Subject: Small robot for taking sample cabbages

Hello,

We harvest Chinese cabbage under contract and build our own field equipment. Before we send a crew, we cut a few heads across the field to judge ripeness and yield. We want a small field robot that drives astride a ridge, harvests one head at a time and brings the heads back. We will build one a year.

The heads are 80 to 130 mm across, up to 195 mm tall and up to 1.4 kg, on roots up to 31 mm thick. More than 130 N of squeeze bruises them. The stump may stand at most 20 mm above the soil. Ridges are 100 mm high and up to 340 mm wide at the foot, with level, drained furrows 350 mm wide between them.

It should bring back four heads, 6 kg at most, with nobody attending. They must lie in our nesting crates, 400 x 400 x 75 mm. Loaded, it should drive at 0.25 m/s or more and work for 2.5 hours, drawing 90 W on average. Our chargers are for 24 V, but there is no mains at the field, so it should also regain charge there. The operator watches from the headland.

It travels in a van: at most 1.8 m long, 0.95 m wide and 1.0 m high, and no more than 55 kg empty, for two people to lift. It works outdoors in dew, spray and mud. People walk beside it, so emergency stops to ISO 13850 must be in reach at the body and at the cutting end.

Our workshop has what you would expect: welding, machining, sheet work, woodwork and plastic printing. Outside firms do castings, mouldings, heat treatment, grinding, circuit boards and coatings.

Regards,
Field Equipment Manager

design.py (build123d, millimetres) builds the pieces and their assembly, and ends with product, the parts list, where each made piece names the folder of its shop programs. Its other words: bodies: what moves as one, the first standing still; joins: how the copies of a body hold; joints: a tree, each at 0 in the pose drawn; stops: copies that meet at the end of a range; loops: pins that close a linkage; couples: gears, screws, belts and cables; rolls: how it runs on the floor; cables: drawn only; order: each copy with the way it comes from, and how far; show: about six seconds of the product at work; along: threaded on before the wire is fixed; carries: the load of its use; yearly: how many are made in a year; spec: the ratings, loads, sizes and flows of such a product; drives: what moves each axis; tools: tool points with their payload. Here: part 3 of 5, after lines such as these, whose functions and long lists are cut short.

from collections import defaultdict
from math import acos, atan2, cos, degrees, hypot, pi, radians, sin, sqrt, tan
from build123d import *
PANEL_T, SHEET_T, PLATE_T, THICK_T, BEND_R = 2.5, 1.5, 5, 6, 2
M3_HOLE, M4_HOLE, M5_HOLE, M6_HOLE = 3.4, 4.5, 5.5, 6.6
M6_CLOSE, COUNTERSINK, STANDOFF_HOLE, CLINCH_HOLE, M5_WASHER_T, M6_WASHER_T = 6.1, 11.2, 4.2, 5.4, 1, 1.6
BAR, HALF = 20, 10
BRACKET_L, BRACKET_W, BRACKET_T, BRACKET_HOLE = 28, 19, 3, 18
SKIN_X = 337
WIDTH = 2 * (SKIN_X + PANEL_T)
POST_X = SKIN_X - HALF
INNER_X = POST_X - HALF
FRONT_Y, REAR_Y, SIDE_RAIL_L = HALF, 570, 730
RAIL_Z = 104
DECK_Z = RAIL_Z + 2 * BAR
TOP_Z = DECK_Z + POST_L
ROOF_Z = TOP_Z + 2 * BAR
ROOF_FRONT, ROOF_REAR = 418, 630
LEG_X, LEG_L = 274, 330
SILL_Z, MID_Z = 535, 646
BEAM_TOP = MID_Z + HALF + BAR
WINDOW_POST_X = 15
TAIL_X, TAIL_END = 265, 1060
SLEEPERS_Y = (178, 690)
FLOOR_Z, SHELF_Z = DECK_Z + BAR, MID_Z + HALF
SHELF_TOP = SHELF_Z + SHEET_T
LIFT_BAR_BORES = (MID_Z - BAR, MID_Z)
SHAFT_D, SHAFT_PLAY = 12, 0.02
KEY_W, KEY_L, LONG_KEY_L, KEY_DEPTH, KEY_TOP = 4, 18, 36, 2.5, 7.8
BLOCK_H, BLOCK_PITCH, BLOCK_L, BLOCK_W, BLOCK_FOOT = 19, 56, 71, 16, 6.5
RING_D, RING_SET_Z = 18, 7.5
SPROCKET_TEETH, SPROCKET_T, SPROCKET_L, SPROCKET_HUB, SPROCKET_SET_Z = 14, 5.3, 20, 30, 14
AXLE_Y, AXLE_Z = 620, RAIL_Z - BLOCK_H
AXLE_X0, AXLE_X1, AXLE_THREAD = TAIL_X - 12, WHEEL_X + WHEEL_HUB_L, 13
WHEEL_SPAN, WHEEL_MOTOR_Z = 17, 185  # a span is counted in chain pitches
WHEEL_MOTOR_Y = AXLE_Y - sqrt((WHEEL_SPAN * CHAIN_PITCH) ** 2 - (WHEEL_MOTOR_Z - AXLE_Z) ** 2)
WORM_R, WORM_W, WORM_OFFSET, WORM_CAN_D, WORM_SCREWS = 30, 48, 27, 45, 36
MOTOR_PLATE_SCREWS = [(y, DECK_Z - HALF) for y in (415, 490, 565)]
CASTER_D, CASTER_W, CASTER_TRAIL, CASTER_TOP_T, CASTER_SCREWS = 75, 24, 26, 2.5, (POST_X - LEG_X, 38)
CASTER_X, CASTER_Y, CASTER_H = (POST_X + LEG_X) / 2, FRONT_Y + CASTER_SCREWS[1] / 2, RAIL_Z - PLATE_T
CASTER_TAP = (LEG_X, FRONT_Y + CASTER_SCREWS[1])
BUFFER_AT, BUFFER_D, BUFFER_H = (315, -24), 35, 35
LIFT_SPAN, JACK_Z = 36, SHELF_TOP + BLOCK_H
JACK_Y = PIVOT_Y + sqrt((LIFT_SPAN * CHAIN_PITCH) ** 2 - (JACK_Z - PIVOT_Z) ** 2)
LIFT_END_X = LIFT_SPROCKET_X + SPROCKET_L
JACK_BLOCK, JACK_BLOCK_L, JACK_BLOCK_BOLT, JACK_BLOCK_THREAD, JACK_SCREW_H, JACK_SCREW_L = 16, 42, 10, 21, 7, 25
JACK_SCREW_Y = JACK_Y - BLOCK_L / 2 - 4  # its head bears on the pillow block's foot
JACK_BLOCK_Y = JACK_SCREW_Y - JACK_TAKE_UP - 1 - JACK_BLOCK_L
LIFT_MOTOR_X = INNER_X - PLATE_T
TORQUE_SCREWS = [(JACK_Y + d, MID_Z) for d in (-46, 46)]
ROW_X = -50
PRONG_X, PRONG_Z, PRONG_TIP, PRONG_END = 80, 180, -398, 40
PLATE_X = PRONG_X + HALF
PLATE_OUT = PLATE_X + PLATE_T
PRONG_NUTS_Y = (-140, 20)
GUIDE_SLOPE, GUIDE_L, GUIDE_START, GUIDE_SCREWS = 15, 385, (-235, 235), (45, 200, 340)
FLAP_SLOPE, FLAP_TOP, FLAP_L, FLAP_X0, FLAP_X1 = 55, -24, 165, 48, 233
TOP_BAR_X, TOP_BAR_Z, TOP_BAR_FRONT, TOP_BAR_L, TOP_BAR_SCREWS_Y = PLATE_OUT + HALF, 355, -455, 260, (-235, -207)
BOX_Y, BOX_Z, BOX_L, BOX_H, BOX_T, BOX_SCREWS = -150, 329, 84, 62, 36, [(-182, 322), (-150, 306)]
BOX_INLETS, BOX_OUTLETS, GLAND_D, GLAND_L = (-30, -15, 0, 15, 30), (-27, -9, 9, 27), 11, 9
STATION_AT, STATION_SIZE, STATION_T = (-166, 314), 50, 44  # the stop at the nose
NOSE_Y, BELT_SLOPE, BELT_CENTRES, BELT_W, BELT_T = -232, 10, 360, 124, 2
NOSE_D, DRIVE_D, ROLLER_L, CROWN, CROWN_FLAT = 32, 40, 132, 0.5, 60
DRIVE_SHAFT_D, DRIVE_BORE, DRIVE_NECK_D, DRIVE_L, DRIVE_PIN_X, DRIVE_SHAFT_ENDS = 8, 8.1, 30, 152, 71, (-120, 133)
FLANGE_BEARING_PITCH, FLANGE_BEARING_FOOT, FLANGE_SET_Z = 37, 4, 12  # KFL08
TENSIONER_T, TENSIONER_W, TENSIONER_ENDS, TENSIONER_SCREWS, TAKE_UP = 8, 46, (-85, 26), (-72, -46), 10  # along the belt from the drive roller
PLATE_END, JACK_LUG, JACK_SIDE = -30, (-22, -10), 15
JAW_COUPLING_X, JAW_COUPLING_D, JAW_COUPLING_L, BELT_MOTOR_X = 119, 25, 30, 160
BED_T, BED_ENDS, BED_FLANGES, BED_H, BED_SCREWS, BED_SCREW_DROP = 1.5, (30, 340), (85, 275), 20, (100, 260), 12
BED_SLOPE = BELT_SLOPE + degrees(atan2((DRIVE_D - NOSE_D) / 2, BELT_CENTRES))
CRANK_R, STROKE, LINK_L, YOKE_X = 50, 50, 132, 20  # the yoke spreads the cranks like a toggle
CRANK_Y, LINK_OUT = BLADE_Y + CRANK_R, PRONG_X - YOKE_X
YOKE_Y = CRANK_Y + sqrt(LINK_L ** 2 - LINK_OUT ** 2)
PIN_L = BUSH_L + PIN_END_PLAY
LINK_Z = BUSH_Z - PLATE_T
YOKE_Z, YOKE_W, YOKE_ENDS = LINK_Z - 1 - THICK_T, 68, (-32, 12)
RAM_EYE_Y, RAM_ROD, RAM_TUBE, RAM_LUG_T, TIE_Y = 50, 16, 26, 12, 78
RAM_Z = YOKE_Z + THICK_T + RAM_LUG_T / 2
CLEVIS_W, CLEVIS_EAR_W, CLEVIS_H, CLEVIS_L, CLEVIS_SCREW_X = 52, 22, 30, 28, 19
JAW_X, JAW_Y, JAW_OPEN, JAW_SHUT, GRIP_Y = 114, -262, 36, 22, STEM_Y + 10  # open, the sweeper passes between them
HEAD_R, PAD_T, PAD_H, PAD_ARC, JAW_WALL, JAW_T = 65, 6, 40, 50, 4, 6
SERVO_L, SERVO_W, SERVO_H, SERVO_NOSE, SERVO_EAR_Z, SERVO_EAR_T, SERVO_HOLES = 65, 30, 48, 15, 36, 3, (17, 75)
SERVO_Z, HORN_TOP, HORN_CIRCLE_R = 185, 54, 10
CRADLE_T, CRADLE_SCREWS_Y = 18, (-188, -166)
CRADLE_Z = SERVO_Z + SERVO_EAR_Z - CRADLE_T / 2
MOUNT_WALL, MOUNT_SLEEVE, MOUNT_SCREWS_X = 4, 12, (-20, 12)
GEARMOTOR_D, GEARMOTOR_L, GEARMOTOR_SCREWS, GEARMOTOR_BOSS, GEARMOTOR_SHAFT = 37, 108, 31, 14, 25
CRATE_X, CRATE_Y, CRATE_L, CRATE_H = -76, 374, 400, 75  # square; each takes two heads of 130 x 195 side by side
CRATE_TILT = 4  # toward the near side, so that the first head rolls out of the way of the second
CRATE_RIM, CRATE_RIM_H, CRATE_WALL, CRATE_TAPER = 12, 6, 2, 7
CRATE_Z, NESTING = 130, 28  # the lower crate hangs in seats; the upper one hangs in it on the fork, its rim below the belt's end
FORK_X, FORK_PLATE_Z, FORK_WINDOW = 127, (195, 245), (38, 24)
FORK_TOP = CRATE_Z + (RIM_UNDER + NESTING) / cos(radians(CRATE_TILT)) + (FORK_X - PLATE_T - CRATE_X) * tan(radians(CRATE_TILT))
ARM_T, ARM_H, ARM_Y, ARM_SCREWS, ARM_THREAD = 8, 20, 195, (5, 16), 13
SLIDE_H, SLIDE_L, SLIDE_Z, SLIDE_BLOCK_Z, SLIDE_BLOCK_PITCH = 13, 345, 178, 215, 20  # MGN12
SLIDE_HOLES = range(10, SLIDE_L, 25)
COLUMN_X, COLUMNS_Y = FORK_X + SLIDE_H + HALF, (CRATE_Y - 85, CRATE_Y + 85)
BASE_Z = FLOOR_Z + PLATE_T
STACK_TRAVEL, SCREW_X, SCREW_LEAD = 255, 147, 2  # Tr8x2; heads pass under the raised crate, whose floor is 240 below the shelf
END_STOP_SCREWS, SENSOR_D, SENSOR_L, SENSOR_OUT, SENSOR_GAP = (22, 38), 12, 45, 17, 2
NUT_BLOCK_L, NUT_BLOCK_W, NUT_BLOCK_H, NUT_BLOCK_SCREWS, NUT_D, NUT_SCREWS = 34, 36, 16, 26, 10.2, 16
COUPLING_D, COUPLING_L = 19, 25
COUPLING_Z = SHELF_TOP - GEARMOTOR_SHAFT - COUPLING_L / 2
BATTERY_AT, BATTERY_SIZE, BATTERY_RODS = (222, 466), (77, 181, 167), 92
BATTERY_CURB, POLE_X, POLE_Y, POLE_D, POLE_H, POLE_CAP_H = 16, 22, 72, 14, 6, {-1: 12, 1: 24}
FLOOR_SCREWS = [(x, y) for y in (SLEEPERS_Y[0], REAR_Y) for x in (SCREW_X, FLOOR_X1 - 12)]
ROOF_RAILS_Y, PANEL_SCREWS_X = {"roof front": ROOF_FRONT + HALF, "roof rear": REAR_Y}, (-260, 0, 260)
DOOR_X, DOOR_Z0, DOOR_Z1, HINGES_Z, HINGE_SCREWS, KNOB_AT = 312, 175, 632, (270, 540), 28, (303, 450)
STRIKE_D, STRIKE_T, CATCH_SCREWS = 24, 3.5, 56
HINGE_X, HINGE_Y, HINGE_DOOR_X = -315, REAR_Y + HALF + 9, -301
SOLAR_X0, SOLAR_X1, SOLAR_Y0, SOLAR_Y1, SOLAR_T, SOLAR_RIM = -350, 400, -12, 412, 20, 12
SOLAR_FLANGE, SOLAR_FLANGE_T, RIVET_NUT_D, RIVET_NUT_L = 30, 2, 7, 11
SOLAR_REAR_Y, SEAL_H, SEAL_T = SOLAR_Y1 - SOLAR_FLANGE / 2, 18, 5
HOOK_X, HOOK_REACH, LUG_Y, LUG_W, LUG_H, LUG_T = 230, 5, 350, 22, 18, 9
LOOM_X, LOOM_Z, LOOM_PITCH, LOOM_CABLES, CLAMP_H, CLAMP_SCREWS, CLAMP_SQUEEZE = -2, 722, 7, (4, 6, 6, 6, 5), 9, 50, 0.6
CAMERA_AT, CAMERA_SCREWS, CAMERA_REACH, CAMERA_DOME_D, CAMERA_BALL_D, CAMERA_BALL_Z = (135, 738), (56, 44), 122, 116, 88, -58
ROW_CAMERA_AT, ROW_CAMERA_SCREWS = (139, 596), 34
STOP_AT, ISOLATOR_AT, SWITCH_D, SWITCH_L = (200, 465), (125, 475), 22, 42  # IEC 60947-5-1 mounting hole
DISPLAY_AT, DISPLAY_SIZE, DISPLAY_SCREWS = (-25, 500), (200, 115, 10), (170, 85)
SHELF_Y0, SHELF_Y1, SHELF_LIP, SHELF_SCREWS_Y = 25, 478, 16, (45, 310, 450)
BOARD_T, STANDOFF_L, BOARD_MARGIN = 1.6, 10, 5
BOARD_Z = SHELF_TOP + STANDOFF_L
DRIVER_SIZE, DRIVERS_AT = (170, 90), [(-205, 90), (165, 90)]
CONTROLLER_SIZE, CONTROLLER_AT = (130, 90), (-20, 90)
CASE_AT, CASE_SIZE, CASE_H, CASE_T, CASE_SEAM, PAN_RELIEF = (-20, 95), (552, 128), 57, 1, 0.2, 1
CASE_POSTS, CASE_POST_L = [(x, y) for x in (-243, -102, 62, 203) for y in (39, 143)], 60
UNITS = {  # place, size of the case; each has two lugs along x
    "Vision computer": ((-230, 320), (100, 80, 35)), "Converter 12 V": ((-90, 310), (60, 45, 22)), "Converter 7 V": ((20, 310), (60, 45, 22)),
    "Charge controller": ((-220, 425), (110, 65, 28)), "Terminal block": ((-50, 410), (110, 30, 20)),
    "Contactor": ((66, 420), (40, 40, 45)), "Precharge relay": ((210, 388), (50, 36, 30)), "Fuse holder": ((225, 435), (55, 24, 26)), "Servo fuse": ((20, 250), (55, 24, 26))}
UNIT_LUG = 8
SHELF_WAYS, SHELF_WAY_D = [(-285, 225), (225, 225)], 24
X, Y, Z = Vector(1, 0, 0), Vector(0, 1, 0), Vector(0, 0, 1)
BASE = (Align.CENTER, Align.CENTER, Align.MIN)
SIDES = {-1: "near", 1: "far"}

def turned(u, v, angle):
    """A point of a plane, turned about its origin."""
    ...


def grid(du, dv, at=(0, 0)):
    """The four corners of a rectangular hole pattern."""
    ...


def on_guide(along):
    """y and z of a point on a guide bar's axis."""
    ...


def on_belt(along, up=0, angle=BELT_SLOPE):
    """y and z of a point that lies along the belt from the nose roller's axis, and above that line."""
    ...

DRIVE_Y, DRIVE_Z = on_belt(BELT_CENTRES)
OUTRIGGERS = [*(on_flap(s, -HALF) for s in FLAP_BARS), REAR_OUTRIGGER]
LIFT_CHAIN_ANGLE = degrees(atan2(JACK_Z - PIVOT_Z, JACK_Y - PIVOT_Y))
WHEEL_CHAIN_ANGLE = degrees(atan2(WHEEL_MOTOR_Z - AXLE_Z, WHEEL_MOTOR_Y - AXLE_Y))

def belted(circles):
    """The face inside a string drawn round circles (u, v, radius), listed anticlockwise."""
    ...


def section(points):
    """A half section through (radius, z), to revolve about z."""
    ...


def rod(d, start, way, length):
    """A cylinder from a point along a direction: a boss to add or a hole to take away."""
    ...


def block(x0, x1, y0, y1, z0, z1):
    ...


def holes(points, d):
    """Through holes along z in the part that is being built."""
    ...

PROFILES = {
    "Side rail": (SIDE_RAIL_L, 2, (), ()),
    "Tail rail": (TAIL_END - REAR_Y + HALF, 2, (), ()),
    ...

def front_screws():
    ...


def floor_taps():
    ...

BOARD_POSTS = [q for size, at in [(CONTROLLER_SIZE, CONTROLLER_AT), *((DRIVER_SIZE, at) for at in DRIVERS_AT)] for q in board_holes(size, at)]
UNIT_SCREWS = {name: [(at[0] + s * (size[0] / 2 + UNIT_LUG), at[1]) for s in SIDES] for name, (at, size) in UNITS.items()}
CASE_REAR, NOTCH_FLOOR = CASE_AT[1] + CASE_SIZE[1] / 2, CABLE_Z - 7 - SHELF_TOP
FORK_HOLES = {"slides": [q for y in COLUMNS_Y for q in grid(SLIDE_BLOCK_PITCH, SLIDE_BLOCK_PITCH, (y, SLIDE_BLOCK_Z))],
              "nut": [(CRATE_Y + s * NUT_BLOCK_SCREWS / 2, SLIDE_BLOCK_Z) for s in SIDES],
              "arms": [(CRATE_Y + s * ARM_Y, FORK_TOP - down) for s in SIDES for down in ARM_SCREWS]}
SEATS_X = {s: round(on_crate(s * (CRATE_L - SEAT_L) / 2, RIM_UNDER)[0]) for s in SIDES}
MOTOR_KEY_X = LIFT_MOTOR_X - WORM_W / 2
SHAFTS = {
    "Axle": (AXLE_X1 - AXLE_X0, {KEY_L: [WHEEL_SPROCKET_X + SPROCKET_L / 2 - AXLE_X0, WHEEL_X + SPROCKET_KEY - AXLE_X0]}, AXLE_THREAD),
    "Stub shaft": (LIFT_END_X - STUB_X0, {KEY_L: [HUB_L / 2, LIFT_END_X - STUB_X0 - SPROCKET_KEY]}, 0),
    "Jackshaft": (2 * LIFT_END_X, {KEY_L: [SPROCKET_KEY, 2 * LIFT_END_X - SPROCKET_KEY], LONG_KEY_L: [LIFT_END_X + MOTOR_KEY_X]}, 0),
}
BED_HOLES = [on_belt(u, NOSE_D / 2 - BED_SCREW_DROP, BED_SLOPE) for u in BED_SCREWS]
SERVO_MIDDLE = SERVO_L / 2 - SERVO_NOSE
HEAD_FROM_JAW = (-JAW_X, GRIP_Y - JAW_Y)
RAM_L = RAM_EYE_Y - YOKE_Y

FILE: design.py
def make_ram_rod():
    with BuildPart() as p:
        add([rod(RAM_ROD, (0, -40, 0), -Y, RAM_L - 54), block(-8, 8, -RAM_L - 8, 15 - RAM_L, -RAM_LUG_T / 2, RAM_LUG_T / 2)])
        holes([(0, -RAM_L)], 6.1)
    return p.part


def make_slide_rail():
    """Lies on z = 0 and runs along x."""
    with BuildPart() as p:
        add(block(0, SLIDE_L, -6, 6, 0, 8))
        add([block(0, SLIDE_L, s * 6 - 1, s * 6 + 1, 4.5, 6.5) for s in SIDES], mode=Mode.SUBTRACT)
        with Locations(*[(x, 0, 8) for x in SLIDE_HOLES]):
            CounterBoreHole(1.75, 3, 4.5)
    return p.part


def make_slide_block():
    with BuildPart() as p:
        add(block(-22.7, 22.7, -13.5, 13.5, 3, SLIDE_H))
        add(block(-23, 23, -6.03, 6.03, 0, 8.03), mode=Mode.SUBTRACT)
        add([block(-22.7, 22.7, s * 6 - 0.97, s * 6 + 0.97, 4.53, 6.47) for s in SIDES])
        add([rod(3, (u, v, SLIDE_H), -Z, 4) for u, v in grid(SLIDE_BLOCK_PITCH, SLIDE_BLOCK_PITCH)], mode=Mode.SUBTRACT)
    return p.part


def make_lead_nut():
    with BuildPart() as p:
        add([rod(22, (0, 0, 0), Z, 3.5), rod(NUT_D, (0, 0, -10), Z, 15)])
        holes([(0, 0)], 8.1)
        holes([turned(NUT_SCREWS / 2, 0, 90 * k) for k in range(4)], 3.5)
    return p.part


def make_coupling(d, length):
    with BuildPart() as p:
        Cylinder(d / 2, length, align=BASE)
        holes([(0, 0)], 8)
        add([rod(4, (0, 0, z), X, d) for z in (5, length - 5)], mode=Mode.SUBTRACT)
    return p.part


# ---------------------------------------------------------------- bought: electrics and fittings
def make_unit(name):
    """A case with two lugs, cooling ribs or terminal barriers on top."""
    length, width, height = UNITS[name][1]
    with BuildPart() as p:
        Box(length, width, height, align=BASE)
        fillet(p.edges().filter_by(Axis.Z), 3)
        Box(length + 4 * UNIT_LUG - 2, 16, 3, align=BASE)
        holes([(s * (length / 2 + UNIT_LUG), 0) for s in SIDES], M4_HOLE)
        with Locations((0, 0, height)), GridLocations(10, 0, length // 10 - 1, 1):
            Box(5, width - 10, 6, mode=Mode.SUBTRACT)
    return p.part


def make_battery():
    with BuildPart() as p:
        Box(*BATTERY_SIZE, align=BASE)
        fillet(p.edges().filter_by(Axis.Z), 4)
        add([rod(POLE_D, (s * POLE_X, POLE_Y, BATTERY_SIZE[2]), Z, POLE_H) for s in SIDES])
    return p.part


def make_pole_cap(height):
    """An insulated clamp over a pole of the battery; the taller one holds the main fuse."""
    with BuildPart() as p:
        with BuildSketch():
            RectangleRounded(24, 30, 5)
        extrude(amount=height)
        add(rod(POLE_D, (0, 0, 0), Z, POLE_H), mode=Mode.SUBTRACT)
    return p.part


def make_sensor():
    """An M12 barrel; its face is z = 0."""
    with BuildPart() as p:
        Cylinder(SENSOR_D / 2, SENSOR_L, align=BASE)
    return p.part


def make_junction_box():
    """Drawn in y and z; its back is z = 0."""
    with BuildPart() as p:
        add(block(-BOX_L / 2, BOX_L / 2, -BOX_H / 2, BOX_H / 2, -BOX_T, 0))
        fillet(p.edges().filter_by(Axis.Z), 6)
        chamfer(p.edges().group_by(Axis.Z)[0], 2)
        add([rod(GLAND_D, (u, s * BOX_H / 2, -BOX_T / 2), Y * s, GLAND_L) for s, glands in ((1, BOX_INLETS), (-1, BOX_OUTLETS)) for u in glands])
        add(rod(GLAND_D, (-BOX_L / 2, 0, -BOX_T / 2), -X, GLAND_L))
        add([rod(4, (y - BOX_Y, z - BOX_Z, 0), -Z, 8) for y, z in BOX_SCREWS], mode=Mode.SUBTRACT)
    return p.part


def make_stop_station():
    """Drawn in y and z; its back is z = 0, and its gland points down."""
    with BuildPart() as p:
        Box(STATION_SIZE, STATION_SIZE, STATION_T, align=BASE)
        fillet(p.edges().filter_by(Axis.Z), 5)
        add(rod(GLAND_D, (0, -STATION_SIZE / 2, STATION_T / 2), -Y, GLAND_L))
        add([rod(4, (y - STATION_AT[0], z - STATION_AT[1], 0), Z, 8) for y, z in BOX_SCREWS], mode=Mode.SUBTRACT)
    return p.part


def make_stop_knob():
    with BuildPart() as p:
        revolve(section([(0, 0), (9, 0), (9, 8), (15, 9), (15, 15), (10, 19), (0, 20)]))
    return p.part


SOLAR_SCREWS = [(s * (INNER_X - LUG_W / 2), SOLAR_REAR_Y) for s in SIDES]
SOLAR_MIDDLE, SOLAR_SIZE = ((SOLAR_X0 + SOLAR_X1) / 2, (SOLAR_Y0 + SOLAR_Y1) / 2), (SOLAR_X1 - SOLAR_X0, SOLAR_Y1 - SOLAR_Y0)
SOLAR_GLASS = (SOLAR_SIZE[0] - 2 * SOLAR_RIM, SOLAR_SIZE[1] - 2 * SOLAR_RIM)
SOLAR_GROOVE, SOLAR_BOX_AT = 5, (-110, 355)


def solar_sheet():
    """The laminate, out to the floor of the frame's groove."""
    inset = SOLAR_RIM - SOLAR_GROOVE
    return block(SOLAR_X0 + inset, SOLAR_X1 - inset, SOLAR_Y0 + inset, SOLAR_Y1 - inset, SOLAR_T - 5, SOLAR_T - 1)


def make_solar_frame():
    """A rim round the laminate, and the usual rear flange, which takes two rivet nuts."""
    with BuildPart() as p:
        with Locations(SOLAR_MIDDLE):
            Box(*SOLAR_SIZE, SOLAR_T, align=BASE)
            Box(*SOLAR_GLASS, SOLAR_T, align=BASE, mode=Mode.SUBTRACT)
        add(solar_sheet(), mode=Mode.SUBTRACT)
        with Locations(SOLAR_MIDDLE):
            Box(*SOLAR_SIZE, SOLAR_FLANGE_T, align=BASE)
            Box(*(size - 2 * SOLAR_FLANGE for size in SOLAR_SIZE), SOLAR_FLANGE_T, align=BASE, mode=Mode.SUBTRACT)
        holes(SOLAR_SCREWS, RIVET_NUT_D)
    return p.part


def make_solar_laminate():
    columns, rows = 18, 8
    with BuildPart() as p:
        add(solar_sheet())
        with Locations((*SOLAR_MIDDLE, SOLAR_T - 1)):  # the gaps between the cells
            with GridLocations(SOLAR_GLASS[0] / columns, 0, columns - 1, 1):
                Box(2.5, SOLAR_GLASS[1], 1.2, mode=Mode.SUBTRACT)
            with GridLocations(0, SOLAR_GLASS[1] / rows, 1, rows - 1):
                Box(SOLAR_GLASS[0], 2.5, 1.2, mode=Mode.SUBTRACT)
        with Locations(SOLAR_BOX_AT):
            Box(60, 40, SOLAR_T - 5, align=BASE)  # terminal box
    return p.part


def make_roof_seal():
    """Squeezed between the solar panel's frame and the step, so that water runs off at the sides."""
    with BuildPart() as p:
        add(block(-WIDTH / 2, WIDTH / 2, -SEAL_T, 0, -SEAL_H, 0))
    return p.part


def make_camera_base():
    """Wall box, arm, dome and two antennas. Origin: the middle of its back; it reaches toward -y."""
    r, low = CAMERA_DOME_D / 2, -14
    arm = [(20, 68, 58, 4, 20), (45, 54, 40, 11, 16), (75, 58, 32, 11, 14), (110, 74, 30, 9, 13)]  # out, wide, high, middle, corner
    with BuildPart() as p:
        with BuildSketch(Plane.XZ):
            RectangleRounded(84, 76, 24)
        extrude(amount=30)
        fillet(p.edges().group_by(Axis.Y)[0], 7)
        for out, wide, high, middle, corner in arm:
            with BuildSketch(Plane.XZ.offset(out)):
                with Locations((0, middle)):
                    RectangleRounded(wide, high, corner)
        loft()
        with BuildPart(mode=Mode.PRIVATE) as dome:
            Cylinder(r, 42, align=BASE)
            fillet(dome.edges().group_by(Axis.Z)[-1], 28)
        add(Pos(0, -CAMERA_REACH, low) * dome.part)
        for s in SIDES:
            root = Plane(origin=(s * 30, -21, 20), z_dir=(s * sin(radians(16)), 0, cos(radians(16))))
            add([Solid.make_cylinder(7.5, 34, root), Solid.make_cone(6.5, 3, 132, root)])
        add([rod(4, (u, 0, v), -Y, 9) for u, v in grid(*CAMERA_SCREWS)], mode=Mode.SUBTRACT)
        add([rod(20.2, (0, -CAMERA_REACH, low), Z, 12), rod(30.2, (0, -CAMERA_REACH, low + 7.9), Z, 4.2)], mode=Mode.SUBTRACT)
    return p.part

def make_camera_yoke():
    """Origin: on the pan axis, level with the base's middle."""
    r, top = CAMERA_DOME_D / 2 - 5, -14.2
    with BuildPart() as p:
        add(rod(2 * r, (0, 0, top), -Z, top - CAMERA_BALL_Z + 26))
        fillet(p.edges().group_by(Axis.Z)[0], 25)
        add([Pos(0, 0, CAMERA_BALL_Z) * Solid.make_sphere(CAMERA_BALL_D / 2 - 3), block(-30, 30, -r, r, -120, CAMERA_BALL_Z + 32)], mode=Mode.SUBTRACT)
        add(rod(12.2, (-r + 5, 0, CAMERA_BALL_Z), X, 2 * r - 10), mode=Mode.SUBTRACT)
        add([rod(20, (0, 0, top), Z, 12), rod(30, (0, 0, -6), Z, 4)])
    return p.part


def make_camera_ball():
    """Origin: on the tilt axis, x; the lens looks along -y."""
    r = CAMERA_BALL_D / 2 - 3.5
    with BuildPart() as p:
        Sphere(r)
        add(rod(12, (-CAMERA_DOME_D / 2 + 10.1, 0, 0), X, CAMERA_DOME_D - 20.2))
        add(rod(34, (0, 0, 0), -Y, r + 3))
        add(rod(24, (0, -r - 3, 0), Y, 3), mode=Mode.SUBTRACT)
        add(rod(12, (0, 0, 0), -Y, r + 2))
    return p.part


def make_row_camera():
    with BuildPart() as p:
        Box(46, 34, 22, align=BASE)
        fillet(p.edges().filter_by(Axis.Z), 4)
        Cylinder(8, 32, align=BASE)
        add([rod(3, (s * ROW_CAMERA_SCREWS / 2, 0, 0), Z, 7) for s in SIDES], mode=Mode.SUBTRACT)
    return p.part


def make_display():
    with BuildPart() as p:
        Box(*DISPLAY_SIZE, align=BASE)
        fillet(p.edges().filter_by(Axis.Z), 6)
        with Locations((0, 0, DISPLAY_SIZE[2])):
            Box(DISPLAY_SIZE[0] - 28, DISPLAY_SIZE[1] - 22, 1, mode=Mode.SUBTRACT)
        add([rod(4, (u, v, 0), Z, 7) for u, v in grid(*DISPLAY_SCREWS)], mode=Mode.SUBTRACT)
    return p.part


def make_stop_button():
    r = SWITCH_D / 2
    with BuildPart() as p:
        revolve(section([(0, -SWITCH_L), (r - 1, -SWITCH_L), (r - 1, -16), (r, -16), (r, 0), (15, 0), (15, 9), (9, 10), (9, 18), (20, 19), (20, 25), (14, 29), (0, 30)]))
    return p.part


def make_isolator():
    r = SWITCH_D / 2
    with BuildPart() as p:
        revolve(section([(0, -SWITCH_L), (r - 1, -SWITCH_L), (r - 1, -16), (r, -16), (r, 0), (17, 0), (17, 5), (8, 7), (8, 14), (0, 14)]))
        extrude(Pos(0, 0, 9) * belted([(-34, 0, 4), (12, 0, 7)]), 9)
    return p.part


def make_charge_socket():
    r = SWITCH_D / 2
    with BuildPart() as p:
        revolve(section([(0, -SWITCH_L), (r - 1, -SWITCH_L), (r - 1, -16), (r, -16), (r, 0), (15, 0), (15, 3), (13, 3), (13, 11), (11, 13), (0, 13)]))
    return p.part


def make_door_catch():
    """Origin: on the post's slot, which runs along z; the magnet faces +y."""
    face, ear = HALF - STRIKE_T, CATCH_SCREWS / 2 + 7
    with BuildPart() as p:
        add([block(-24, 0, -HALF, face, -20, 20), block(-3, 0, -face, face, -ear, ear)])
        add([rod(M5_HOLE, (0, 0, s * CATCH_SCREWS / 2), -X, 3) for s in SIDES], mode=Mode.SUBTRACT)
    return p.part


def make_strike():
    with BuildPart() as p:
        Cylinder(STRIKE_D / 2, STRIKE_T, align=BASE)
        with Locations((0, 0, STRIKE_T)):
            CounterSinkHole(M5_HOLE / 2, COUNTERSINK / 2, counter_sink_angle=90)
    return p.part


def make_hinge_leaf(moving):
    """Origin: the pin, z. The post's leaf points to -x, the door's to +x."""
    x, y = (HINGE_DOOR_X if moving else -POST_X) - HINGE_X, REAR_Y + HALF + PANEL_T * moving - HINGE_Y
    with BuildPart() as p:
        add(block(min(0, x - 9), max(0, x + 9), y, y + 3, -22, 22))
        if moving:
            add([rod(10.6, (0, 0, z), Z, 14) for z in (-22, 8)] + [block(-6, 5, -8, 0, z, z + 14) for z in (-22, 8)], mode=Mode.SUBTRACT)
            add([rod(10, (0, 0, -7.9), Z, 15.8), block(0, 6, y, 0, -7.9, 7.9)])
            holes([(0, 0)], 4.05)
        else:
            add([rod(10, (0, 0, z), Z, 14) for z in (-22, 8)] + [block(-5, 0, y, 0, z, z + 14) for z in (-22, 8)] + [rod(4, (0, 0, -22), Z, 44)])
        add([rod(M5_HOLE, (x, y, s * HINGE_SCREWS / 2), Y, 3) for s in SIDES], mode=Mode.SUBTRACT)
    return p.part


def make_knob():
    with BuildPart() as p:
        revolve(section([(2.5, 0), (7, 0), (7, 10), (14, 14), (14, 19), (9, 22), (0, 22), (0, 9), (2.5, 9)]))
    return p.part


def make_crate():
    """Tapered, so that one nests in another, with a slotted floor."""
    def level(inset, radius):
        with BuildSketch(Plane.XY.offset(CRATE_H)) as s:
            RectangleRounded(CRATE_L - 2 * inset, CRATE_L - 2 * inset, radius)
        return s.sketch

    rim, outside, inside = level(0, 14), level(CRATE_RIM, 14), level(CRATE_RIM + CRATE_WALL, 14 - CRATE_WALL)
    with BuildPart() as p:
        extrude(outside, -CRATE_H, taper=CRATE_TAPER)
        extrude(rim, -CRATE_RIM_H)
        extrude(inside, 3 - CRATE_H, taper=CRATE_TAPER, mode=Mode.SUBTRACT)
        with BuildSketch():
            with GridLocations(112, 40, 3, 8):
                Rectangle(96, 16)
        extrude(amount=3, mode=Mode.SUBTRACT)
    return p.part


# ---------------------------------------------------------------- where each copy goes, and in which order
PLACES, BODIES, JOINS = defaultdict(list), defaultdict(list), []


def place(point, z=Z, x=None):
    return Location(Plane(origin=Vector(point), z_dir=z, x_dir=x))


def upright(x, y=0, z=0):
    """The place of a piece that is drawn in y and z."""
    return place((x, y, z), X, Y)


def facing(y, x=0, z=0):
    """The place of a piece that is drawn in x and z."""
    return place((x, y, z), -Y, X)


def row(x, y, z):
    """A point of the picker."""
    return Vector(ROW_X + x, y, z)


def slope(angle):
    """A direction in y and z."""
    return Vector(0, *turned(1, 0, angle))


class Bench:
    """Places copies, and notes the steps in which they go together."""

    def __init__(self, name, body="frame"):
        self.name, self.body, self.steps = name, body, []

    def copy(self, piece, at, body=None):
        PLACES[piece].append(at)
        BODIES[body or self.body].append(name := f"{piece}-{len(PLACES[piece])}")
        return name

    def put(self, copies, way=None, travel=60):
        self.steps.append({"put": copies, **({"from": way, "travel": travel} if way and self.steps else {})})
        return copies

    def fit(self, piece, at, way=None, travel=60, body=None):
        return self.put([self.copy(piece, at, body)], way, travel)[0]

    def detour(self, *moves):
        """Gives the last step several straight moves, from its place outward."""
        self.steps[-1] = {"put": self.steps[-1]["put"], "path": moves}

    def unit(self, parts, way=None, travel=60):
        """The parts (piece, place, body) of one bought unit."""
        return self.put([self.copy(*part) for part in parts], way, travel)

    def take(self, aside, way=None, travel=60):
        """Brings in what was built on another bench."""
        step = {"put": [f"@{aside.name}"], **({"from": way, "travel": travel} if way and self.steps else {})}
        self.steps += [{"group": aside.name, "steps": aside.steps}, step]

    def screws(self, piece, seats, way, body=None):
        """Screws, nuts, washers or inserts that lie on their seats and came from that way."""
        return self.put([self.copy(piece, place(seat, way), body) for seat in seats], way, max(CAP_SCREWS.get(piece, 0), 35) + 10)

    def bolt(self, piece, member, points, way, grip, nut="Slot nut M5"):
        """Screws through a grip into slot nuts under these points of a profile's face."""
        member.nuts += [member.copy(nut, place(q, way, member.along)) for q in points]
        return self.screws(piece, [Vector(q) + way * grip for q in points], way)

    def set_screw(self, piece, axis_point, way, seat, body=None):
        """Its tip bears on a shaft, seat from the axis."""
        return self.screws(piece, [Vector(axis_point) + way * (seat + SET_SCREWS[piece][1])], way, body)

    def profile(self, piece, start, along, across, way=None, travel=60):
        member = Member(piece, start, along, across, self.body)
        self.take(member, way, travel)
        return member

    def corner(self, member, other, at, on_member, on_other, reach=BRACKET_HOLE):
        """A bracket that is screwed to the member on its own bench, and here to the other profile."""
        member.fit("Corner bracket", place(at, on_other, on_member), on_other)
        member.bolt("Screw M5x8", member, [Vector(at) + on_member * reach], on_other, BRACKET_T)
        self.bolt("Screw M5x8", other, [Vector(at) + on_other * BRACKET_HOLE], on_member, BRACKET_T)


class Member(Bench):
    """A profile on a bench of its own, where its slot nuts are slid in."""

    def __init__(self, piece, start, along, across, body):
        super().__init__(None, body)
        self.along, self.nuts = along, []
        self.name = self.fit(piece, place(start, along, across)) + " fitted out"
        self.put(self.nuts, along, PROFILES[piece][0] + 20)


def tidy(steps):
    """The order without empty steps; a group of one copy becomes that copy."""
    out, single = [], {}
    for step in steps:
        if "group" in step:
            inner = tidy(step["steps"])
            if len(inner) == 1:
                single[f"@{step['group']}"] = inner[0]["put"]
            else:
                out.append({**step, "steps": inner})
        elif step["put"]:
            out.append({**step, "put": single.get(step["put"][0], step["put"])})
    return out


BUTTON_SCREWS = {f"Screw M{d}x{length}": (d, length) for d, lengths in {3: (8, 10), 4: (8, 10, 12, 16, 20), 5: (8, 10, 12, 14, 16, 20, 25, 30, 35), 6: (12, 30, 40)}.items() for length in lengths}
CAP_SCREWS = {f"Cap screw M5x{length}": length for length in (8, 30, 60, 70)}
SET_SCREWS = {f"Set screw M{d}x{length}": (d, length) for d, length in ((3, 3), (4, 6), (4, 10), (4, 20))}
SHAFT_R = (SHAFT_D - SHAFT_PLAY) / 2
robot, bars = Bench("robot"), {}


def between_posts(key, piece, end, z, face, way):
    """A rail across the robot; face is where its brackets sit, above or below its middle."""
    y = FRONT_Y if end == "front" else REAR_Y
    rail = bars[key] = robot.profile(piece, (-INNER_X, y, z), X, Z if piece == "Leg rail" else Y, way)
    for s in SIDES:
        robot.corner(rail, bars[end, s], (s * INNER_X, y, z + face), X * -s, Z * (face / abs(face)))
    return rail


def build_frame():
    b = robot
    for s, side in SIDES.items():
        rail = bars["rail", s] = b.profile("Side rail", (s * POST_X, 0, RAIL_Z + BAR), Y, X, X * s)
        for end, y in (("front", FRONT_Y), ("rear", REAR_Y)):
            post = bars[end, s] = b.profile("Front post" if end == "front" else "Post", (s * POST_X, y, DECK_Z), Z, X, Z)
            b.corner(post, rail, (s * POST_X, y + HALF, DECK_Z), Z, Y)

    low = between_posts("rear low", "Cross rail", "rear", DECK_Z + HALF, HALF, -Y)
    for s in SIDES:
        tail = bars["tail", s] = b.profile("Tail rail", (s * TAIL_X, REAR_Y - HALF, RAIL_Z + BAR), Y, X, -Z)
        b.corner(low, tail, (s * TAIL_X, REAR_Y + HALF, DECK_Z), Z, Y, HALF)
    for y, rails in zip(SLEEPERS_Y, ([("rail", POST_X)], [("rail", POST_X), ("tail", TAIL_X)])):
        sleeper = bars["sleeper", y] = b.profile("Sleeper", (-SKIN_X, y, DECK_Z + HALF), X, Y, Z)
        for s in SIDES:
            for key, x in rails:
                b.corner(sleeper, bars[key, s], (s * x, y + HALF, DECK_Z), Z, Y, HALF)

    leg_top = RAIL_Z + LEG_L
    leg_rail = between_posts("leg rail", "Leg rail", "front", leg_top + HALF, HALF, -Y)
    for s in SIDES:
        bars["leg", s] = leg_rail.profile("Leg", (s * LEG_X, FRONT_Y, RAIL_Z), Z, X, -Z)
        leg_rail.screws("Screw M5x30", [(s * LEG_X, FRONT_Y, leg_top + BAR)], Z)
    between_posts("sill", "Cross rail", "front", SILL_Z, HALF, -Y)
    beam = between_posts("beam", "Front beam", "front", MID_Z + HALF, BAR, -Y)
    stud = beam.profile("Window post", (WINDOW_POST_X, FRONT_Y, SILL_Z + HALF), Z, X, -Z)
    for s in SIDES:
        beam.corner(stud, beam, (WINDOW_POST_X + s * HALF, FRONT_Y, MID_Z - HALF), -Z, X * s)
    b.fit("Loom stand", Pos(LOOM_X, FRONT_Y, BEAM_TOP), Z)
    b.fit("Loom clamp", Pos(LOOM_X, FRONT_Y, LOOM_Z), Z)
    b.bolt("Cap screw M5x60", beam, [(LOOM_X + s * CLAMP_SCREWS / 2, FRONT_Y, BEAM_TOP) for s in SIDES], Z, LOOM_Z + CLAMP_H - BEAM_TOP)
    between_posts("front top", "Cross rail", "front", TOP_Z - HALF, -HALF, -Y)
    fit_side_bars("mid", "Lift bar", SHELF_Z)
    b.screws("Countersunk screw M5x30", [(s * POST_X, 0, z) for s in SIDES for z in LIFT_BAR_BORES], -Y)


def fit_side_bars(key, piece, top):
    under = top - BAR * PROFILES[piece][1]
    for s in SIDES:
        bar = bars[key, s] = robot.profile(piece, (s * POST_X, FRONT_Y + HALF, (top + under) / 2), Y, X, X * s)
        robot.corner(bar, bars["front", s], (s * POST_X, FRONT_Y + HALF, under), Y, -Z)
        robot.corner(bar, bars["rear", s], (s * POST_X, REAR_Y - HALF, under), -Y, -Z)


def fit_pillow_block(b, centre, s, up, body):
    """Slides one on a shaft from that side; up points away from its foot. Gives the points under its two screws."""
    at = place(centre, X * s, up.cross(X * s))
    b.unit([("Pillow block", at, "frame"), ("Pillow ring", at, body)], X * s, 140)
    b.set_screw("Set screw M3x3", Vector(centre) + X * s * RING_SET_Z, up, SHAFT_R, body)
    return [Vector(centre) - up * BLOCK_H + up.cross(X) * k * BLOCK_PITCH / 2 for k in SIDES]


def fit_through_bolt(piece, seat, way, grip):
    """A screw from that way, with washer and lock nut behind its grip."""
    robot.screws(piece, [seat], way)
    robot.screws("Washer M5", [Vector(seat) - way * grip], -way)
    robot.screws("Lock nut M5", [Vector(seat) - way * (grip + M5_WASHER_T)], -way)


def fit_sprocket(face, hub_way, s, key, body):
    """Slides one on from that side, toothed face at this point."""
    name = robot.fit("Sprocket", place(face, hub_way, key), X * s, body=body)
    robot.set_screw("Set screw M4x10", Vector(face) + hub_way * SPROCKET_SET_Z, hub_way.cross(key), SHAFT_R, body)
    return name


WHEEL_KEY, LIFT_KEY = slope(WHEEL_CHAIN_ANGLE - 90), slope(LIFT_CHAIN_ANGLE + 90)


def build_running_gear():
    b = robot
    for s, side in SIDES.items():
        plate = Bench(f"{side} caster")
        plate.fit("Caster plate", place((0, 0, CASTER_H + PLATE_T * (s < 0)), Z * s, X * s))
        plate.fit("Buffer", Pos(s * BUFFER_AT[0], BUFFER_AT[1], RAIL_Z), Z)
        plate.screws("Screw M6x12", [(s * BUFFER_AT[0], BUFFER_AT[1], CASTER_H)], -Z)
        top, under = place((s * CASTER_X, CASTER_Y, CASTER_H), Z, X), CASTER_H - CASTER_TOP_T
        plate.unit([("Caster top", top, None), ("Caster fork", top, f"{side} caster fork"),
                    ("Caster wheel", place((s * CASTER_X, CASTER_Y + CASTER_TRAIL, CASTER_D / 2), X), f"{side} caster wheel")], -Z)
        plate.screws("Screw M5x8", [(s * CASTER_TAP[0], CASTER_TAP[1], under)], -Z)
        b.take(plate, -Z)
        b.bolt("Screw M5x12", bars["rail", s], [(s * POST_X, y, RAIL_Z) for y in (FRONT_Y, CASTER_TAP[1])], -Z, RAIL_Z - under)
        b.screws("Screw M5x20", [(s * LEG_X, FRONT_Y, under)], -Z)

        axle = Bench(f"{side} axle", f"{side} wheel")
        axle.fit("Axle", place((s * AXLE_X0, AXLE_Y, AXLE_Z), X * s, WHEEL_KEY))
        feet = {key: fit_pillow_block(axle, (s * x, AXLE_Y, AXLE_Z), s, -Z, axle.body) for key, x in (("tail", TAIL_X), ("rail", POST_X))}
        axle.put([axle.copy("Key", place((s * (AXLE_X0 + k), AXLE_Y, AXLE_Z), X, WHEEL_KEY)) for k in SHAFTS["Axle"][1][KEY_L]], WHEEL_KEY, 20)
        b.take(axle, -Z)
        for key, points in feet.items():
            b.bolt("Screw M5x12", bars[key, s], points, -Z, BLOCK_FOOT)

        drive, face = Bench(f"{side} wheel drive"), (s * SKIN_X, WHEEL_MOTOR_Y, WHEEL_MOTOR_Z)
        drive.fit("Motor plate", upright(s * SKIN_X - PLATE_T * (s < 0)))
        drive.unit([("Wheel motor", place(face, X * s, Z), None), ("Wheel motor shaft", place(face, X * s, WHEEL_KEY), f"{side} wheel motor")], X * -s)
        drive.screws("Screw M5x12", [(s * (SKIN_X + PLATE_T), y, z) for y, z in grid(WORM_SCREWS, WORM_SCREWS, face[1:])], X * s)
        b.take(drive, X * s, 120)
        b.bolt("Screw M5x10", bars["rail", s], [(s * SKIN_X, y, z) for y, z in MOTOR_PLATE_SCREWS], X * s, PLATE_T)


LOWER_CRATE = Pos(CRATE_X, CRATE_Y, CRATE_Z) * Rot(0, -CRATE_TILT, 0)
END_NAMES = {-1: "lower", 1: "upper"}
END_SWITCHES = {s: Vector(COLUMN_X, y - s * (HALF + SENSOR_OUT), z + STACK_TRAVEL * (s > 0)) for s, y, z in zip(SIDES, COLUMNS_Y, FORK_PLATE_Z)}
POLES = {s: Vector(BATTERY_AT[0] + s * POLE_X, BATTERY_AT[1] + POLE_Y, BASE_Z + BATTERY_SIZE[2]) for s in SIDES}


def fit_flange_bearing(b, foot, body):
    """A KFL08 on that place; its ring has the set screw on the place's -y."""
    b.unit([("Flange bearing", foot, None), ("Flange ring", foot * Rot(0, 0, 180), body)], Plane(foot).z_dir, 40)


def build_stacker():
    low = {SLEEPERS_Y[0]: bars["sleeper", SLEEPERS_Y[0]], REAR_Y: bars["rear low"]}
    seats = []
    for s, side in SIDES.items():
        for y, rail in low.items():
            seats.append(robot.fit(f"{side.title()} crate seat", Pos(SEATS_X[s], y, FLOOR_Z), Z))
            robot.bolt("Screw M5x10", rail, [(SEATS_X[s], y, FLOOR_Z)], Z, PLATE_T)
    crate = robot.fit("Crate", LOWER_CRATE, Z, 100)
    JOINS.extend([crate, seat, "rests"] for seat in seats)

    b = Bench("stacker")
    b.fit("Floor plate", Pos(0, 0, FLOOR_Z))
    fit_flange_bearing(b, place((SCREW_X, CRATE_Y, BASE_Z), Z, Y), "stacker screw")
    b.screws("Screw M4x8", [(u, v, BASE_Z + FLANGE_BEARING_FOOT) for u, v in floor_taps()[4]], Z)
    for s, y in zip(SIDES, COLUMNS_Y):
        column, x, inward = b.profile("Column", (COLUMN_X, y, BASE_Z), Z, X, Z), COLUMN_X - HALF, Y * -s
        b.screws("Screw M5x16", [(COLUMN_X, y, FLOOR_Z)], -Z)
        b.unit([("Slide rail", place((x, y, SLIDE_Z), -X, Z), None), ("Slide block", place((x, y, SLIDE_BLOCK_Z), -X, Z), "fork")], -X)
        b.bolt("Rail screw", column, [(x, y, SLIDE_Z + k) for k in SLIDE_HOLES[::4]], -X, 3.5, "Slot nut M3")
        stop, axis = Bench(f"{END_NAMES[s]} end stop with switch"), END_SWITCHES[s]
        root = axis - inward * SENSOR_OUT
        stop.fit("End stop", place(root, Z * -s, X))
        stop.fit("End switch", place((FORK_X + SENSOR_GAP, axis.Y, axis.Z), X), X)
        for k in SIDES:
            stop.screws("Thin nut M12", [axis + X * k * HALF], X * k)
        b.take(stop, inward, 30)
        b.bolt("Screw M5x10", column, [root - Z * s * z for z in END_STOP_SCREWS], inward, PLATE_T)
    fork, top, front = Bench("fork", "fork"), SLIDE_BLOCK_Z + NUT_BLOCK_H / 2, FORK_X - PLATE_T
    fork.fit("Fork plate", upright(front))
    fork.fit("Nut block", Pos(SCREW_X, CRATE_Y, top), X)
    fork.screws("Nut block screw, thread lock", [(front, y, z) for y, z in FORK_HOLES["nut"]], -X)
    fork.put([fork.copy("Fork arm", facing(CRATE_Y + s * ARM_Y + ARM_T / 2, front, FORK_TOP)) for s in SIDES], -X)
    fork.screws("Screw M4x16", [(FORK_X, y, z) for y, z in FORK_HOLES["arms"]], X)
    b.take(fork, -X)
    b.screws("Screw M3x8", [(front, y, z) for y, z in FORK_HOLES["slides"]], -X, "fork")
    b.unit([("Lead screw", Pos(SCREW_X, CRATE_Y, COUPLING_Z + COUPLING_L / 2 - 1), "stacker screw"), ("Lead nut", Pos(SCREW_X, CRATE_Y, top), "fork")], Z, 500)
    b.screws("Screw M3x10", [(SCREW_X + s * NUT_SCREWS / 2, CRATE_Y, top + 3.5) for s in SIDES], Z, "fork")
    b.set_screw("Set screw M3x3", (SCREW_X, CRATE_Y, BASE_Z + FLANGE_SET_Z), X, 4, "stacker screw")
    robot.take(b, Z, 700)
    for x, y in FLOOR_SCREWS:
        robot.bolt("Screw M5x10", low[y], [(x, y, FLOOR_Z)], Z, PLATE_T)

    lid = BASE_Z + BATTERY_SIZE[2]
    robot.put([robot.copy("Battery rod", Pos(u, v, FLOOR_Z + 190)) for u, v in floor_taps()[5]], Z, 200)
    robot.fit("Battery curb", Pos(*BATTERY_AT, BASE_Z), Z, 200)
    robot.put([robot.copy("Nut M5", Pos(u, v, BASE_Z + BATTERY_CURB)) for u, v in floor_taps()[5]], Z, 200)
    battery = robot.fit("Battery", Pos(*BATTERY_AT, BASE_Z), Z, 700)
    robot.fit("Battery bar", Pos(*BATTERY_AT, lid), Z)
    robot.screws("Lock nut M5", [(u, v, lid + PLATE_T) for u, v in floor_taps()[5]], Z)
    JOINS.extend([robot.fit(piece, Pos(POLES[s]), Z), battery, "clamp"] for s, piece in zip(SIDES, ("Pole cap", "Pole fuse")))


def build_case():
    b = Bench("case with boards")
    case = b.fit("Board case", Pos(0, 0, SHELF_TOP))
    JOINS.extend([post, case, "press"] for post in b.put([b.copy("Standoff", Pos(u, v, SHELF_TOP)) for u, v in BOARD_POSTS], -Z, 20))
    JOINS.append([b.fit("Cable seal", facing(CASE_REAR - CASE_T), -Y, 20), case, "glue"])
    b.put([b.copy("Controller board", Pos(*CONTROLLER_AT, BOARD_Z)), *(b.copy("Driver board", Pos(*at, BOARD_Z)) for at in DRIVERS_AT)], Z)
    b.screws("Screw M3x8", [(u, v, BOARD_Z + BOARD_T) for u, v in BOARD_POSTS], Z)
    return b


JACK_FEET = {}  # the points under the screws of the jackshaft's pillow blocks


def build_shelf():
    between_posts("rear mid", "Cross rail", "rear", MID_Z, -HALF, Y)
    b = Bench("shelf with electrics")
    shelf = b.fit("Shelf", Pos(0, 0, SHELF_Z))
    JOINS.extend([nut, shelf, "press"] for nut in b.screws("Clinch nut M4", [(u, v, SHELF_Z) for pair in UNIT_SCREWS.values() for u, v in pair], -Z))
    b.put([b.copy("Grommet", Pos(u, v, SHELF_Z)) for u, v in SHELF_WAYS], Z, 20)
    b.take(build_case(), Z)
    b.put([b.copy("Lid post", Pos(u, v, SHELF_TOP + CASE_T)) for u, v in CASE_POSTS], Z, 70)
    b.screws("Screw M4x10", [(u, v, SHELF_Z) for u, v in CASE_POSTS], -Z)
    b.put([b.copy(name, Pos(*at, SHELF_TOP)) for name, (at, _) in UNITS.items()], Z)
    b.screws("Screw M4x8", [(u, v, SHELF_TOP + 3) for pair in UNIT_SCREWS.values() for u, v in pair], Z)
    face = place((SCREW_X, CRATE_Y, SHELF_TOP), -Z, X)
    b.unit([("Stacker motor", face, None), ("Stacker motor shaft", face, "stacker screw")], Z)
    b.screws("Screw M3x8", [(SCREW_X + s * GEARMOTOR_SCREWS / 2, CRATE_Y, SHELF_Z) for s in SIDES], -Z)
    b.fit("Coupling", Pos(SCREW_X, CRATE_Y, COUPLING_Z), -Z, body="stacker screw")
    b.set_screw("Set screw M4x6", (SCREW_X, CRATE_Y, COUPLING_Z + COUPLING_L - 5), X, 3.5, "stacker screw")
    robot.take(b, Z, 200)
    for s in SIDES:
        robot.screws("Washer M5", [(s * POST_X, y, SHELF_TOP) for y in SHELF_SCREWS_Y], Z)
        robot.bolt("Screw M5x8", bars["mid", s], [(s * POST_X, y, SHELF_Z) for y in SHELF_SCREWS_Y], Z, SHEET_T + M5_WASHER_T)
    robot.screws("Screw M5x14", [(COLUMN_X, y, SHELF_TOP) for y in COLUMNS_Y], Z)
    robot.set_screw("Set screw M4x6", (SCREW_X, CRATE_Y, COUPLING_Z + 5), X, 4, "stacker screw")

    jack, face = Bench("lift drive"), (LIFT_MOTOR_X, JACK_Y, JACK_Z)
    jack.fit("Jackshaft", place((-LIFT_END_X, JACK_Y, JACK_Z), X, LIFT_KEY), body="jackshaft")
    jack.fit("Long key", place((MOTOR_KEY_X, JACK_Y, JACK_Z), X, LIFT_KEY), LIFT_KEY, 20, "jackshaft")
    jack.unit([("Lift motor", place(face, X, Y), None), ("Lift motor sleeve", place(face, X, LIFT_KEY), "jackshaft")], X, 130)
    jack.fit("Torque plate", upright(LIFT_MOTOR_X), X)
    jack.screws("Countersunk screw M5x12", [(INNER_X, y, z) for y, z in grid(WORM_SCREWS, WORM_SCREWS, face[1:])], X)
    JACK_FEET.update({s: fit_pillow_block(jack, (s * POST_X, JACK_Y, JACK_Z), s, Z, "jackshaft") for s in SIDES})
    robot.take(jack, Z, 200)
    for s, side in SIDES.items():
        stop, x, z = Bench(f"{side} jack block with screw"), s * POST_X, SHELF_TOP + JACK_SCREW_H
        stop.fit("Jack block", Pos(x, JACK_BLOCK_Y, SHELF_TOP))
        stop.fit("Nut M6", place((x, JACK_BLOCK_Y + JACK_BLOCK_L, z), Y, X), Y)
        stop.fit("Jack screw", place((x, JACK_SCREW_Y, z), Y, X), Y)
        robot.take(stop, Z)
        fit_through_bolt("Cap screw M5x70", (x, JACK_BLOCK_Y + JACK_BLOCK_BOLT, SHELF_TOP + JACK_BLOCK), Z, JACK_BLOCK + SHEET_T + 2 * BAR)
    robot.bolt("Screw M5x10", bars["mid", 1], [(INNER_X, y, z) for y, z in TORQUE_SCREWS], -X, PLATE_T)
    robot.detour(-X * 45, -Z * 60, -Y * 300)


def build_roof_frame():
    b = robot
    fit_side_bars("top", "Side bar", TOP_Z)
    for s in SIDES:
        rail = bars["roof", s] = b.profile("Roof rail", (s * POST_X, ROOF_FRONT, TOP_Z + BAR), Y, X, Z)
        b.corner(rail, bars["rear", s], (s * POST_X, REAR_Y + HALF, TOP_Z), Y, -Z)
    for (key, y), way in zip(ROOF_RAILS_Y.items(), (Y, -Y)):
        rail = bars[key] = b.profile("Cross rail", (-INNER_X, y, ROOF_Z - HALF), X, Y, Z)
        for s in SIDES:
            b.corner(rail, bars["roof", s], Vector(s * INNER_X, y, ROOF_Z - HALF) + way * HALF, X * -s, way)


def build_front():
    b = Bench("front panel with cameras")
    b.fit("Front panel", facing(0))
    wall, pan = Vector(CAMERA_AT[0], -PANEL_T, CAMERA_AT[1]), Vector(CAMERA_AT[0], -PANEL_T - CAMERA_REACH, CAMERA_AT[1])
    b.unit([("Camera base", Pos(wall), None), ("Camera yoke", Pos(pan), "camera yoke"), ("Camera ball", Pos(pan + Z * CAMERA_BALL_Z) * Rot(20, 0, 0), "camera ball")], -Y)
    b.screws("Screw M4x8", [(x, 0, z) for x, z in grid(*CAMERA_SCREWS, CAMERA_AT)], Y)
    b.fit("Row camera", facing(-PANEL_T, *ROW_CAMERA_AT), -Y)
    b.screws("Screw M3x8", [(ROW_CAMERA_AT[0] + s * ROW_CAMERA_SCREWS / 2, 0, ROW_CAMERA_AT[1]) for s in SIDES], Y)
    robot.take(b, -Y)
    behind = {"top": bars["front top"], "leg rail": bars["leg rail"], **{f"{side} leg": bars["leg", s] for s, side in SIDES.items()}, **{f"{side} post": bars["front", s] for s, side in SIDES.items()}}
    for key, points in front_screws().items():
        robot.bolt("Screw M5x8", behind[key], [(x, 0, z) for x, z in points], -Y, PANEL_T)


def build_picker_side(s):
    side, out = SIDES[s], X * s
    b = Bench(f"{side} side of the picker", "picker")
    b.fit(f"{side.title()} picker plate", upright(ROW_X + s * PLATE_X - PLATE_T * (s < 0)))
    for k, (y, z) in enumerate(OUTRIGGERS):
        bars["outrigger", s, k] = b.profile(f"{side.title()} outrigger", row(s * PLATE_OUT, y, z), out, slope(FLAP_SLOPE), out)
    b.screws("Screw M5x16", [row(s * PLATE_X, y, z) for y, z in OUTRIGGERS], -out)
    prong = bars["prong", s] = b.profile("Prong", row(s * PRONG_X, PRONG_TIP, PRONG_Z), Y, X, -out)
    b.bolt("Screw M5x10", prong, [row(s * PLATE_X, y, PRONG_Z) for y in PRONG_NUTS_Y], out, PLATE_T)
    guide = b.profile("Guide bar", row(s * PRONG_X, *GUIDE_START), slope(GUIDE_SLOPE), X, -out)
    b.bolt("Screw M5x10", guide, [row(s * PLATE_X, *on_guide(k)) for k in GUIDE_SCREWS], out, PLATE_T)
    top = bars["top bar", s] = b.profile("Top bar", row(s * TOP_BAR_X, TOP_BAR_FRONT, TOP_BAR_Z), Y, X, out)
    b.bolt("Screw M5x10", top, [row(s * PLATE_OUT, y, TOP_BAR_Z) for y in TOP_BAR_SCREWS_Y], -out, PLATE_T)
    if s < 0:
        b.fit("Junction box", upright(ROW_X - PLATE_OUT, BOX_Y, BOX_Z), out)
    else:
        b.unit([("Stop station", upright(ROW_X + PLATE_OUT, *STATION_AT), None), ("Stop knob", upright(ROW_X + PLATE_OUT + STATION_T, *STATION_AT), None)], out)
    b.screws("Screw M4x12", [row(s * PLATE_X, y, z) for y, z in BOX_SCREWS], -out)

    grip, body, pivot = Bench(f"{side} jaw with servo", "picker"), f"{side} jaw", row(s * JAW_X, JAW_Y, 0)
    cradle = grip.fit("Servo cradle", place(pivot + Z * CRADLE_Z, Z * s, out))
    JOINS.extend([insert, cradle, "press"] for insert in grip.screws("Insert M5", [row(s * PLATE_OUT, y, CRADLE_Z) for y in CRADLE_SCREWS_Y], -out))  # knurled and melted in
    opened = Pos(pivot) * Rot(0, 0, s * JAW_OPEN)
    grip.unit([("Jaw servo", Pos(pivot + Z * SERVO_Z), None), ("Servo horn", opened * Pos(0, 0, SERVO_Z), body)], Z)
    grip.screws("Servo screw", [pivot + Vector(u, v, SERVO_Z + SERVO_EAR_Z + SERVO_EAR_T) for u, v in grid(*SERVO_HOLES, (0, SERVO_MIDDLE))], Z)
    jaw, seat = Bench(f"{side} jaw with pad", body), opened * Pos(0, 0, SERVO_Z + HORN_TOP)
    JOINS.append([jaw.fit(f"{side.title()} jaw", seat), jaw.fit("Jaw pad", seat * Pos(s * HEAD_FROM_JAW[0], HEAD_FROM_JAW[1], JAW_T - PAD_H) * Rot(0, 0, 90 - 90 * s), -out), "glue"])
    grip.take(jaw, Z)
    grip.screws("Screw M3x10", [(seat * Pos(*turned(HORN_CIRCLE_R, 0, 90 * k), JAW_T)).position for k in range(4)], Z, body)
    b.take(grip, out)
    b.screws("Screw M5x12", [row(s * PLATE_X, y, CRADLE_Z) for y in CRADLE_SCREWS_Y], -out)
    return b

def build_cutter_drive():
    b = Bench("cutter drive", "picker")
    b.fit("Saddle", Pos(row(0, 0, RAM_Z)))
    yoke = Bench("yoke with links", "yoke")
    name = yoke.fit("Yoke", Pos(row(0, YOKE_Y, YOKE_Z)))
    JOINS.extend([bush, name, "press"] for bush in yoke.put([yoke.copy("Yoke bush", Pos(row(s * YOKE_X, YOKE_Y, LINK_Z - PIN_L))) for s in SIDES], -Z, 20))
    for s, side in SIDES.items():
        link, crank, eye = f"{side} link", row(s * PRONG_X, CRANK_Y, LINK_Z), row(s * YOKE_X, YOKE_Y, LINK_Z)
        yoke.fit("Pivot pin", place(eye, -Z), -Z, 20, link)
        yoke.fit("Link", place((crank + eye) / 2, Z, Z.cross(eye - crank)), Z, body=link)
        yoke.screws("Link screw, thread lock", [eye + Z * PLATE_T], Z, link)
    b.take(yoke, Z)

    ram, eye = Bench("actuator on the prong tie", "picker"), row(0, RAM_EYE_Y, RAM_Z)
    tie = ram.profile("Prong tie", row(-PLATE_X, TIE_Y, RAM_Z), X, Y)
    ram.fit("Clevis", facing(TIE_Y - HALF, ROW_X, RAM_Z), -Y)
    ram.bolt("Screw M5x10", tie, [row(s * CLEVIS_SCREW_X, TIE_Y - HALF, RAM_Z) for s in SIDES], -Y, PLATE_T)
    ram.unit([("Blade actuator", Pos(eye), None), ("Actuator rod", Pos(eye), "yoke")], -Y)
    ram.screws("Screw M6x40", [eye + Z * CLEVIS_H / 2], Z)
    ram.screws("Lock nut M6", [eye - Z * CLEVIS_H / 2], -Z)
    b.take(ram, Y)
    b.screws("Screw M6x30", [row(0, YOKE_Y, RAM_Z + RAM_LUG_T / 2)], Z, "yoke")
    b.screws("Lock nut M6", [row(0, YOKE_Y, YOKE_Z)], -Z, "yoke")
    return b


def fit_bearing(b, mouth, way, roller, axle):
    """A 608 bearing between a roller and its fixed axle; way points out of the seat."""
    at = place(mouth, -way)
    outer, inner = b.unit([("Bearing outer", at, None), ("Bearing inner", at, "picker")], way, 25)
    JOINS.extend([[outer, roller, "press"], [inner, axle, "press"]])


def build_nose_roller():
    nose, at = Bench("nose roller with bearings", "nose roller"), row(0, NOSE_Y, PRONG_Z)
    roller = nose.fit("Nose roller", place(at, X))
    fit_bearing(nose, at + X * ROLLER_L / 2, X, roller, "Nose axle-1")
    nose.fit("Nose axle", place(at, X), -X, 150, "picker")
    fit_bearing(nose, at - X * ROLLER_L / 2, -X, roller, "Nose axle-1")
    for s in SIDES:
        nose.screws("Nose collar", [at + X * s * ROLLER_L / 2], X * s, "picker")
    return nose


def build_slider_bed():
    bed = Bench("slider bed with nuts", "picker")
    name = bed.fit("Slider bed", place(row(0, *on_belt(0, NOSE_D / 2, BED_SLOPE)), slope(BED_SLOPE - 90), slope(BED_SLOPE)))
    for s in SIDES:
        JOINS.extend([nut, name, "press"] for nut in bed.screws("Clinch nut M4", [row(s * (PLATE_X - BED_T), y, z) for y, z in BED_HOLES], X * -s))
    return bed


def pin_through(b, piece, centre, way, length, *others):
    """Drives a cross pin through a hub and its shaft."""
    pin = b.fit(piece, place(Vector(centre) - way * length / 2, way), way, length + 5)
    JOINS.extend([pin, other, "press"] for other in others)


def build_belt_drive():
    """The drive roller between its two tensioners, which slide onto the picker plates from behind."""
    b, at, along, up = Bench("belt drive", "drive roller"), row(0, DRIVE_Y, DRIVE_Z), slope(BELT_SLOPE), slope(BELT_SLOPE + 90)
    shaft, grub = b.fit("Drive shaft", place(at, X, along)), slope(BELT_SLOPE + 35)
    pin_through(b, "Roller pin", at + X * DRIVE_PIN_X, along, DRIVE_NECK_D, shaft, b.fit("Drive roller", place(at, X, along), X, 230))
    for s, side in SIDES.items():
        end, out = Bench(f"{side} tensioner with bearing", "picker"), X * s
        seat = at + out * PLATE_OUT
        foot, jack = seat + out * TENSIONER_T, seat + up * s * JACK_SIDE - out * PLATE_T / 2
        name = end.fit(f"{side.title()} tensioner", place(seat, out, along))
        JOINS.append([end.screws("Insert M4", [jack + along * JACK_LUG[0]], -along)[0], name, "press"])  # knurled and melted in
        end.screws("Set screw M4x20", [jack + along * (PLATE_END + SET_SCREWS["Set screw M4x20"][1])], along)
        if s > 0:
            face = at + X * BELT_MOTOR_X
            end.fit("Jaw coupling", place(at + X * JAW_COUPLING_X, X, along), along, body="drive roller")
            end.unit([("Belt motor", place(face, -X, up), None), ("Belt motor shaft", place(face, -X, along), "drive roller")], X)
            end.put([end.copy("Screw M3x8", place(face - X * MOUNT_WALL + up * k * GEARMOTOR_SCREWS / 2, -X)) for k in SIDES], -X, 90)
            end.set_screw("Set screw M4x10", at + X * (JAW_COUPLING_X + JAW_COUPLING_L - 5), along, 3.5, "drive roller")
        end.unit([("Flange bearing", place(foot, out, along), None), ("Flange ring", place(foot, out, out.cross(-grub)), "drive roller")], along)
        ears = [along * k * FLANGE_BEARING_PITCH / 2 for k in SIDES]
        end.screws("Screw M4x20", [seat + ear for ear in ears], -out)
        for ear in ears:
            end.steps.append({"put": [end.copy("Lock nut M4", place(foot + out * FLANGE_BEARING_FOOT + ear, out))], "path": [out * 10, ear * 2]})
        b.take(end, out)
        b.set_screw("Set screw M3x3", foot + out * FLANGE_SET_Z, grub, (DRIVE_SHAFT_D - SHAFT_PLAY) / 2)
    b.set_screw("Set screw M4x10", at + X * (JAW_COUPLING_X + 5), along, (DRIVE_SHAFT_D - SHAFT_PLAY) / 2)
    return b
